**Kick-off: wooden push car**

Our wooden range has nothing small for children over three. Shops ask for a pocket-money car that a child grips from above, pushes along the floor and lets go. We want an open roadster in wood, with a driver and a spare wheel.

- **Volume and cost:** 5,000 a year, at no more than €6 each ex works, packed.
- **Carton:** it goes assembled into the range's existing carton, 150 × 105 × 65 mm inside.
- **Hand:** a three-year-old's grip, so no more than 50 mm across where the fingers hold it. At most 130 g, because it will be thrown.
- **Running:** it should coast when let go, and swing round under the hand without the wheels dragging. Leave at least 5 mm clear under the body for the seams of play mats.
- **Strength:** a child will lean on it with about 100 N. It must survive drops from 0.9 m onto a hard floor.
- **Safety:** younger brothers and sisters will get hold of it. Every piece that can be gripped must therefore stand the 90 N pull of EN 71-1, in any direction, and a twist of 0.34 N m. A wheel that does come off must not fit the 31.7 mm small-parts cylinder. Finishes must meet EN 71-3.
- **Environment:** indoors, at 30 to 70% humidity, with spilled drinks and damp cloths. The wheels must still turn at the damp end.

Processes and suppliers are open. Please come back with a layout, the load sums and a list of what needs testing on samples.

## Design

**What a small child does to it**

Three loads matter. A child leaning with 100 N over a corner can put nearly all of it on one wheel. A pull of 90 N can act on a wheel, its retainer or the driver, in any direction. A twist of 0.34 N m can act on anything glued. I hold glue shear below 1 MPa, since the joints will get wet and some will be made badly.

Damp matters as much. Wood made up at 8% moisture can reach about 13% in a humid room, so the running fits have to be loose.

**One block or several boards**

A body glued up from a chassis, bonnet and tail would save some wood, but it adds joints that a drop can open and work that the €6 can't spare. I use one solid block, 44 mm wide, 116 mm long and 32 mm high, with its grain along the car.

Mass picks the wood. The block holds about 142 cm³. In maple at 0.7 g/cm³ it would weigh 99 g, and the car about 152 g, over the limit. In pine at 0.5 g/cm³ it weighs 71 g. Pine dents more easily, which I accept.

The cockpit is a round hollow of 13.5 mm radius, 10 mm deep, running right across. A router cuts it in the same pass as the side profile, where a closed pocket would need a separate operation.

**Holding the wheels on**

The obvious layout is a through axle with a cap glued on each end. A cap 8 mm long has room for perhaps 5 mm of bore, which on a 10.9 mm axle gives 171 mm² of glue and 0.53 MPa at 90 N. That passes, but with little to spare for a poor joint on a piece that a child could choke on.

Instead, each wheel runs on its own headed peg, turned in one piece from maple and glued 20 mm into the body. Less its 0.6 mm chamfer, the glued length gives π × 10.9 × 19.4 = 664 mm², so 90 N makes 0.14 MPa. The head can't come off a joint, because it has none. Two axles and four caps become four pegs, and the wheels turn separately, so left and right can roll at different speeds as the car swings round.

The pine sets the peg's thickness and depth. With 90 N sideways at its head, an 8.9 mm peg in an 18 mm hole would press the pine at about 6 MPa, and pine starts to crush across the grain at roughly 5 MPa. A 10.9 mm peg, 20 mm deep, brings that down to 4.3 MPa.

The peg's length sets the wheel's side play. The shank is 35.5 mm long and bottoms in its hole, leaving 15.5 mm outside for a 14 mm wheel. A well 5 mm across behind each hole takes surplus glue that could otherwise hold the peg off the floor. Opposite wells meet in the middle of the car.

**Wheel size, between the cylinder and the scales**

The small-parts cylinder sets the least diameter, 31.7 mm. Mass sets the most: 40 mm wheels of the same width would add about 16 g over the five and take the car past 130 g. I choose 34 mm, which dries to about 33.8 mm. A 32 mm wheel would dry to about 31.8 mm, a margin thinner than turning tolerance.

The pegs sit 10 mm above the body's underside. That leaves 4.5 mm of pine below each hole and 17 − 10 = 7 mm of ground clearance, or 6.6 mm once the pegs settle in the bores. The wheelbase is 73 mm, which leaves 39 mm of open side between the wheels for fingers.

The bore is 11.7 mm on a 10.9 mm shank. Five points of moisture swell the shank by about 0.16 mm, well inside the 0.8 mm of play. The 20 mm of pine beside each road wheel's peg swells by about 0.2 mm, out of 1.5 mm of side play.

**Where the spare goes**

Lying on the rear deck, the spare would need an upright peg. Its 20 mm hole would end 3.5 mm below the tops of the rear peg holes. Hung on the tail it adds 23.5 mm of length, which the carton allows, and it takes the same wheel and peg as the road wheels. A finger can spin it. Its hole has 6 mm of pine above it and 4.5 mm between its well and the nearest rear peg hole. That takes the full 116 mm of body: in one 8 mm shorter, with 4 mm above the hole, only 1.6 mm would be left between the two.

**The driver**

He is turned from maple, 43.5 mm tall, with a 15 mm ball head, and sits on the left. His 14.9 mm foot is glued into a 15 mm flat-bottomed socket, 17 mm deep at its shallowest, with 5 mm of pine under it. In a socket 10 mm deep, 90 N sideways at his head would press the pine at about 12 MPa, more than twice what crushes it. The neck is 7.8 mm at its narrowest. With 90 N sideways at the head's centre, 7.4 mm above, it bends at 90 × 7.4 / 47 = 14 MPa, against about 100 MPa for maple.

**Making 5,000 cars and 25,000 wheels**

- **Bodies** are batch work: sawn pine, routed to profile from one side, edges rounded over, drilled, tumbled, and varnished amber with the holes plugged. Every hole has a stock drill size.
- **Wheels and pegs**, 25,000 of each, suit an automatic lathe. A wheel is drilled, formed and parted off in one chucking, so bore and tread run true. It is tumbled and dipped in a thin red varnish stain, which will wear on the tread.
- **Pegs and drivers** are turned from rod, tumbled and varnished, with the glue faces kept bare.

Bought in are timber, varnish and stain with EN 71-3 certificates, and a non-toxic PVA glue of water-resistance class D3. There is no hardware.

**Putting it together**

1. Glue the driver in from above.
2. Slide a wheel onto each peg.
3. Put a drop of glue in the hole and none on the shank, which would carry it into the wheel.
4. Push the peg home until it bottoms, then spin the wheel to catch stray glue.
5. Cure for a day, then roll the car along a bench to check that it runs straight.

**Check against the brief**

- **Cost:** not costed. Four kinds of piece, one wheel and one peg for all five places, and a pine block serve it. Timber, turning, finishing, assembly and packing have to be priced against the €6 before release.
- **Carton:** met. The car is 142.5 mm long from front wheels to spare peg, 91 mm over the peg heads and 55.5 mm high.
- **Grip:** met, 44 mm.
- **Mass:** not shown yet. The bare wood comes to about 124 g (71 g of pine and 76 cm³ of maple at 0.7 g/cm³). Pine heavier than 0.54 g/cm³ would take it past 130 g, so the sawn blocks are weighed and the heavy ones left out. Varnish, glue and heavier maple draw on the same 6 g, so finished samples must be weighed before the pine's limit is fixed.
- **Coasting and swinging round:** coasting is to be tested, and swinging round without drag isn't met. The wheels turn separately, but the front and rear pegs are fixed parallel, so with all four wheels on the floor some must slip sideways. To meet the brief, one pair of wheels must be made to steer.
- **Ground clearance:** met, 6.6 mm with the play taken up.
- **Leaning, 100 N:** to be tested. With all of it on one wheel, 8.5 mm out, the peg bends at 100 × 8.5 / 127 = 6.7 MPa, which maple stands, and it presses the pine at 100 × (4 + 6 × 8.5 / 19.4) / (10.9 × 19.4) = 3.1 MPa, against roughly 5 MPa for crushing.
- **Pull of 90 N, straight out:** met by calculation, 0.14 MPa at a peg and 0.12 MPa at the driver.
- **Pull of 90 N, sideways:** met by calculation against crushing, with little to spare, and to be tested. At a peg head, 19.5 mm out, the shank bends at 90 × 19.5 / 127 = 14 MPa, which maple stands. The pine is the weak spot, as it starts to crush across the grain at roughly 5 MPa. Without help from the glue, its pressure peaks at the mouth of the hole. At a peg that makes 90 × (4 + 6 × 19.5 / 19.4) / (10.9 × 19.4) = 4.3 MPa. The driver's foot bears over 15.8 mm, with the pull 19.6 mm above that, which makes 90 × (4 + 6 × 19.6 / 15.8) / (14.9 × 15.8) = 4.4 MPa. These sums don't cover splitting, so the 4.5 mm of wood under the road wheels' pegs, the 5 mm beside the driver's socket and the 6 mm over the spare's peg need watching too. A child could choke on what works loose, so the samples get this pull in every direction.
- **Twist:** met by calculation, 0.09 MPa at a peg and 0.06 MPa at the driver.
- **Small-parts cylinder:** met by calculation, 34 mm as turned and about 33.8 mm in a dry room. To be tested on dried wheels.
- **Drops, soaking and wheels in damp air:** to be tested. The sums leave play at the damp end.
- **EN 71-3:** to be tested on finished pieces.

design.py (build123d, millimetres) builds the pieces and their assembly, and ends with product, the parts list, where each made piece names the folder of its shop programs. Its other words: bodies: what moves as one, the first standing still; joins: how the copies of a body hold; joints: a tree, each at 0 in the pose drawn; rolls: how it runs on the floor; order: each copy with the way it comes from, and how far; show: about six seconds of the product at work; along: threaded on before the wire is fixed; carries: the load of its use; yearly: how many are made in a year; spec: the ratings, loads, sizes and flows of such a product.

FILE: design.py
"""Wooden push car: a pine block with a peg driver, and four wheels and a spare that turn on headed axle pegs."""
from math import radians, tan

from build123d import *


# Fits
PEG_HOLE = 11
GLUE_PLAY = 0.1
RUNNING_HOLE = 11.7  # the wheel's bore
LEAD_IN = 0.6  # chamfer on every glued end
INNER_GAP = 1.2  # body to wheel
OUTER_GAP = 0.3  # wheel to the peg's head

# Wheel
WHEEL_D = 34
WHEEL_W = 14
TREAD_R = 6.5

# Axle peg
PEG_HEAD_D = 15.5
PEG_HEAD_L = 8
PEG_HEAD_R = 5
SHANK_D = PEG_HOLE - GLUE_PLAY
PEG_GRIP = 20  # glued length; the peg bottoms there, which sets the wheel's side play

# Body: its origin is the middle of the nose's lower edge, and the tail lies toward +y
BODY_W = 44
BODY_L = 116
BODY_H = 32
CORNER_R = 2
EDGE_R = 1.5
COCKPIT_Y = 60.5
COCKPIT_R = 13.5
COCKPIT_DEPTH = 10
AXLE_Z = 10
FRONT_AXLE_Y = 14
WHEELBASE = 73
DRIVER_X = 9.5
SOCKET_D = 15
SOCKET_Z = 5  # the socket's floor
SPARE_X = -6.5  # the spare hangs on the side away from the driver
SPARE_Z = 20.5
WELL_D = 5  # a well behind each peg takes the surplus glue
WELL_DEPTH = 3

# Driver
DRIVER_H = 43.5
HEAD_D = 15
NECK_R = 2  # the root under the head
FLARE_ANGLE = 20
SHOULDER_R = 12
FOOT_D = SOCKET_D - GLUE_PLAY
FOOT_H = 18.5

# Worked out
AXLE_YS = (FRONT_AXLE_Y, FRONT_AXLE_Y + WHEELBASE)
AXLE_HEIGHT = WHEEL_D / 2
GROUND_CLEARANCE = AXLE_HEIGHT - AXLE_Z
SPARE_HEIGHT = GROUND_CLEARANCE + SPARE_Z
JOURNAL_L = INNER_GAP + WHEEL_W + OUTER_GAP
SHANK_L = JOURNAL_L + PEG_GRIP

FROM_CORNER = (Align.MIN, Align.MIN)
STANDING = (Align.CENTER, Align.CENTER, Align.MIN)


def body_profile():
    """The body's side view, with the cockpit's round hollow, whose lips are only broken in the tumbler."""
    with BuildSketch() as profile:
        Rectangle(BODY_L, BODY_H, align=FROM_CORNER)  # flat underside and upright tail
        fillet(profile.vertices(), CORNER_R)
        with Locations((COCKPIT_Y, BODY_H - COCKPIT_DEPTH + COCKPIT_R)):
            Circle(COCKPIT_R, mode=Mode.SUBTRACT)
    return profile.sketch


def peg_seats():
    """The mouths of the five peg holes on the body, z outward: front wheels, rear wheels, spare."""
    sides = [Location((side * BODY_W / 2, y, AXLE_Z), (0, side * 90, 0)) for y in AXLE_YS for side in (-1, 1)]
    return [*sides, Location((SPARE_X, BODY_L, SPARE_Z), (-90, 0, 0))]  # the spare has the same peg


def make_body():
    with BuildPart() as body:
        with BuildSketch(Plane.YZ):
            add(body_profile())
        extrude(amount=BODY_W / 2, both=True)
        fillet(body.faces().filter_by(Axis.X).edges(), EDGE_R)
        # Peg holes with their glue wells
        with Locations(*peg_seats()):
            CounterBoreHole(WELL_D / 2, PEG_HOLE / 2, PEG_GRIP, depth=PEG_GRIP + WELL_DEPTH)
        # Driver's socket
        with Locations((DRIVER_X, COCKPIT_Y, BODY_H)):
            Hole(SOCKET_D / 2, BODY_H - SOCKET_Z)
    return body.part


def make_wheel():
    with BuildPart() as wheel:
        Cylinder(WHEEL_D / 2, WHEEL_W, align=STANDING)
        fillet(wheel.edges().filter_by(GeomType.CIRCLE), TREAD_R)
        Hole(RUNNING_HOLE / 2)
    return wheel.part


def make_axle_peg():
    with BuildPart() as peg:
        Cylinder(PEG_HEAD_D / 2, PEG_HEAD_L, align=STANDING)
        fillet(peg.edges().sort_by(Axis.Z)[-1], PEG_HEAD_R)
        with BuildSketch():
            Circle(SHANK_D / 2)
        extrude(amount=-SHANK_L)
        chamfer(peg.edges().sort_by(Axis.Z)[0], LEAD_IN)
    return peg.part


def driver_profile():
    """Half of the driver's section: a round foot, flared shoulders and a ball head."""
    foot_r, head_r = FOOT_D / 2, HEAD_D / 2
    head_z = DRIVER_H - head_r
    flare_top_r = foot_r - (head_z - FOOT_H) * tan(radians(FLARE_ANGLE))
    with BuildSketch() as profile:
        with Locations((0, head_z)):
            Circle(head_r)
        Rectangle(head_r, DRIVER_H, align=FROM_CORNER, mode=Mode.INTERSECT)
        Polygon((0, 0), (foot_r, 0), (foot_r, FOOT_H), (flare_top_r, head_z), (0, head_z), align=None)
        foot, shoulder, neck = profile.vertices().filter_by(lambda v: v.X > 1).sort_by(Axis.Y)
        fillet(neck, NECK_R)
        fillet(profile.vertices().sort_by_distance(shoulder)[0], SHOULDER_R)
        chamfer(profile.vertices().sort_by_distance(foot)[0], LEAD_IN)
    return profile.sketch


def make_driver():
    with BuildPart() as driver:
        with BuildSketch(Plane.XZ):
            add(driver_profile())
        revolve(axis=Axis.Z)
    return driver.part


if __name__ == "__main__":
    body, driver, wheel, axle_peg = make_body(), make_driver(), make_wheel(), make_axle_peg()
    seats = [Location((0, 0, GROUND_CLEARANCE)) * seat for seat in peg_seats()]
    assembly = Compound(children=[
        Location((0, 0, GROUND_CLEARANCE)) * body,  # Body-1
        Location((DRIVER_X, COCKPIT_Y, GROUND_CLEARANCE + SOCKET_Z)) * driver,  # Driver-1
        *[seat * Location((0, 0, INNER_GAP)) * wheel for seat in seats],  # Wheel
        *[seat * Location((0, 0, JOURNAL_L)) * axle_peg for seat in seats],  # Axle peg
    ])


def hinge(name, at, axis=(1, 0, 0)):
    return {"name": name, "type": "hinge", "on": "car", "moves": name, "at": at, "axis": axis}


def fit_wheel(n, outward):
    """The wheel goes onto its peg; with glue in the hole only, the peg is then pushed home."""
    return [{"group": f"hub {n}", "steps": [{"put": [f"Axle peg-{n}"]},
                                           {"put": [f"Wheel-{n}"], "from": [-v for v in outward], "travel": 40}]},
            {"put": [f"@hub {n}"], "from": outward, "travel": 60}]


FRONT, REAR = [(0, y, AXLE_HEIGHT) for y in AXLE_YS]
# Right and left are the driver's: he faces -y, so his right is -x
RIGHT, LEFT, BACK, UP, DOWN = [-1, 0, 0], [1, 0, 0], [0, 1, 0], [0, 0, 1], [0, 0, -1]
ROAD_WHEELS = {"front right wheel": "Wheel-1", "front left wheel": "Wheel-2",
               "rear right wheel": "Wheel-3", "rear left wheel": "Wheel-4"}
GLUED = ["Driver-1", *[f"Axle peg-{n}" for n in range(1, 6)]]  # with water-resistant PVA, EN 204 class D3
AMBER_PINE, AMBER_MAPLE = "#b87418 pine", "#b9822a maple"  # under amber varnish
RED_MAPLE = "#b42a18 maple"  # under a thin red varnish stain
HEAD = (DRIVER_X, COCKPIT_Y, GROUND_CLEARANCE + SOCKET_Z + DRIVER_H - HEAD_D / 2)
HUB = (BODY_W / 2 + JOURNAL_L + PEG_HEAD_L / 2, FRONT_AXLE_Y, AXLE_HEIGHT)
PULL = 90  # newtons: the pull of EN 71-1, along and across what a child can grip

product = {
    "name": "Wooden toy car",
    "yearly": 5000,
    "pieces": {
        "Body": {"folder": "body", "material": "pine", "finish": AMBER_PINE},
        "Wheel": {"folder": "wheel", "material": "maple", "finish": RED_MAPLE},
        "Axle peg": {"folder": "axle_peg", "material": "maple", "finish": AMBER_MAPLE},
        "Driver": {"folder": "driver", "material": "maple", "finish": AMBER_MAPLE},
    },
    "bodies": {
        "car": ["Body-1", *GLUED],
        **{name: [copy] for name, copy in ROAD_WHEELS.items()},
        "spare wheel": ["Wheel-5"],
    },
    "joins": [[copy, "Body-1", "glue"] for copy in GLUED],
    "joints": [
        hinge("front right wheel", FRONT),
        hinge("front left wheel", FRONT),
        hinge("rear right wheel", REAR),
        hinge("rear left wheel", REAR),
        hinge("spare wheel", (SPARE_X, BODY_L, SPARE_HEIGHT), BACK),
    ],
    "rolls": {"along": [0, -1, 0], "wheels": list(ROAD_WHEELS.items())},
    "order": [
        {"put": ["Body-1"]},
        {"put": ["Driver-1"], "from": UP, "travel": 40},
        *fit_wheel(1, RIGHT), *fit_wheel(2, LEFT), *fit_wheel(3, RIGHT), *fit_wheel(4, LEFT), *fit_wheel(5, BACK),
    ],
    "show": [
        {"move": {"roll": 150}, "seconds": 2.5},
        {"move": {"spare wheel": 360}, "seconds": 1},
        {"move": {"roll": 0}, "seconds": 2.5},
    ],
    "carries": [{"on": ["Body-1"], "newtons": 100}],  # a child leaning on it
    "spec": {
        "size": [BODY_W + 2 * (JOURNAL_L + PEG_HEAD_L), None, GROUND_CLEARANCE + SOCKET_Z + DRIVER_H],
        "grams": 124,
        "loads": [
            {"on": "Axle peg-2", "newtons": PULL, "way": LEFT, "at": HUB},
            {"on": "Axle peg-2", "newtons": PULL, "way": DOWN, "at": HUB},
            {"on": "Axle peg-5", "newtons": PULL, "way": BACK},
            {"on": "Axle peg-5", "newtons": PULL, "way": UP},
            {"on": "Driver-1", "newtons": PULL, "way": UP, "at": HEAD},
            {"on": "Driver-1", "newtons": PULL, "way": LEFT, "at": HEAD},
        ],
    },
}
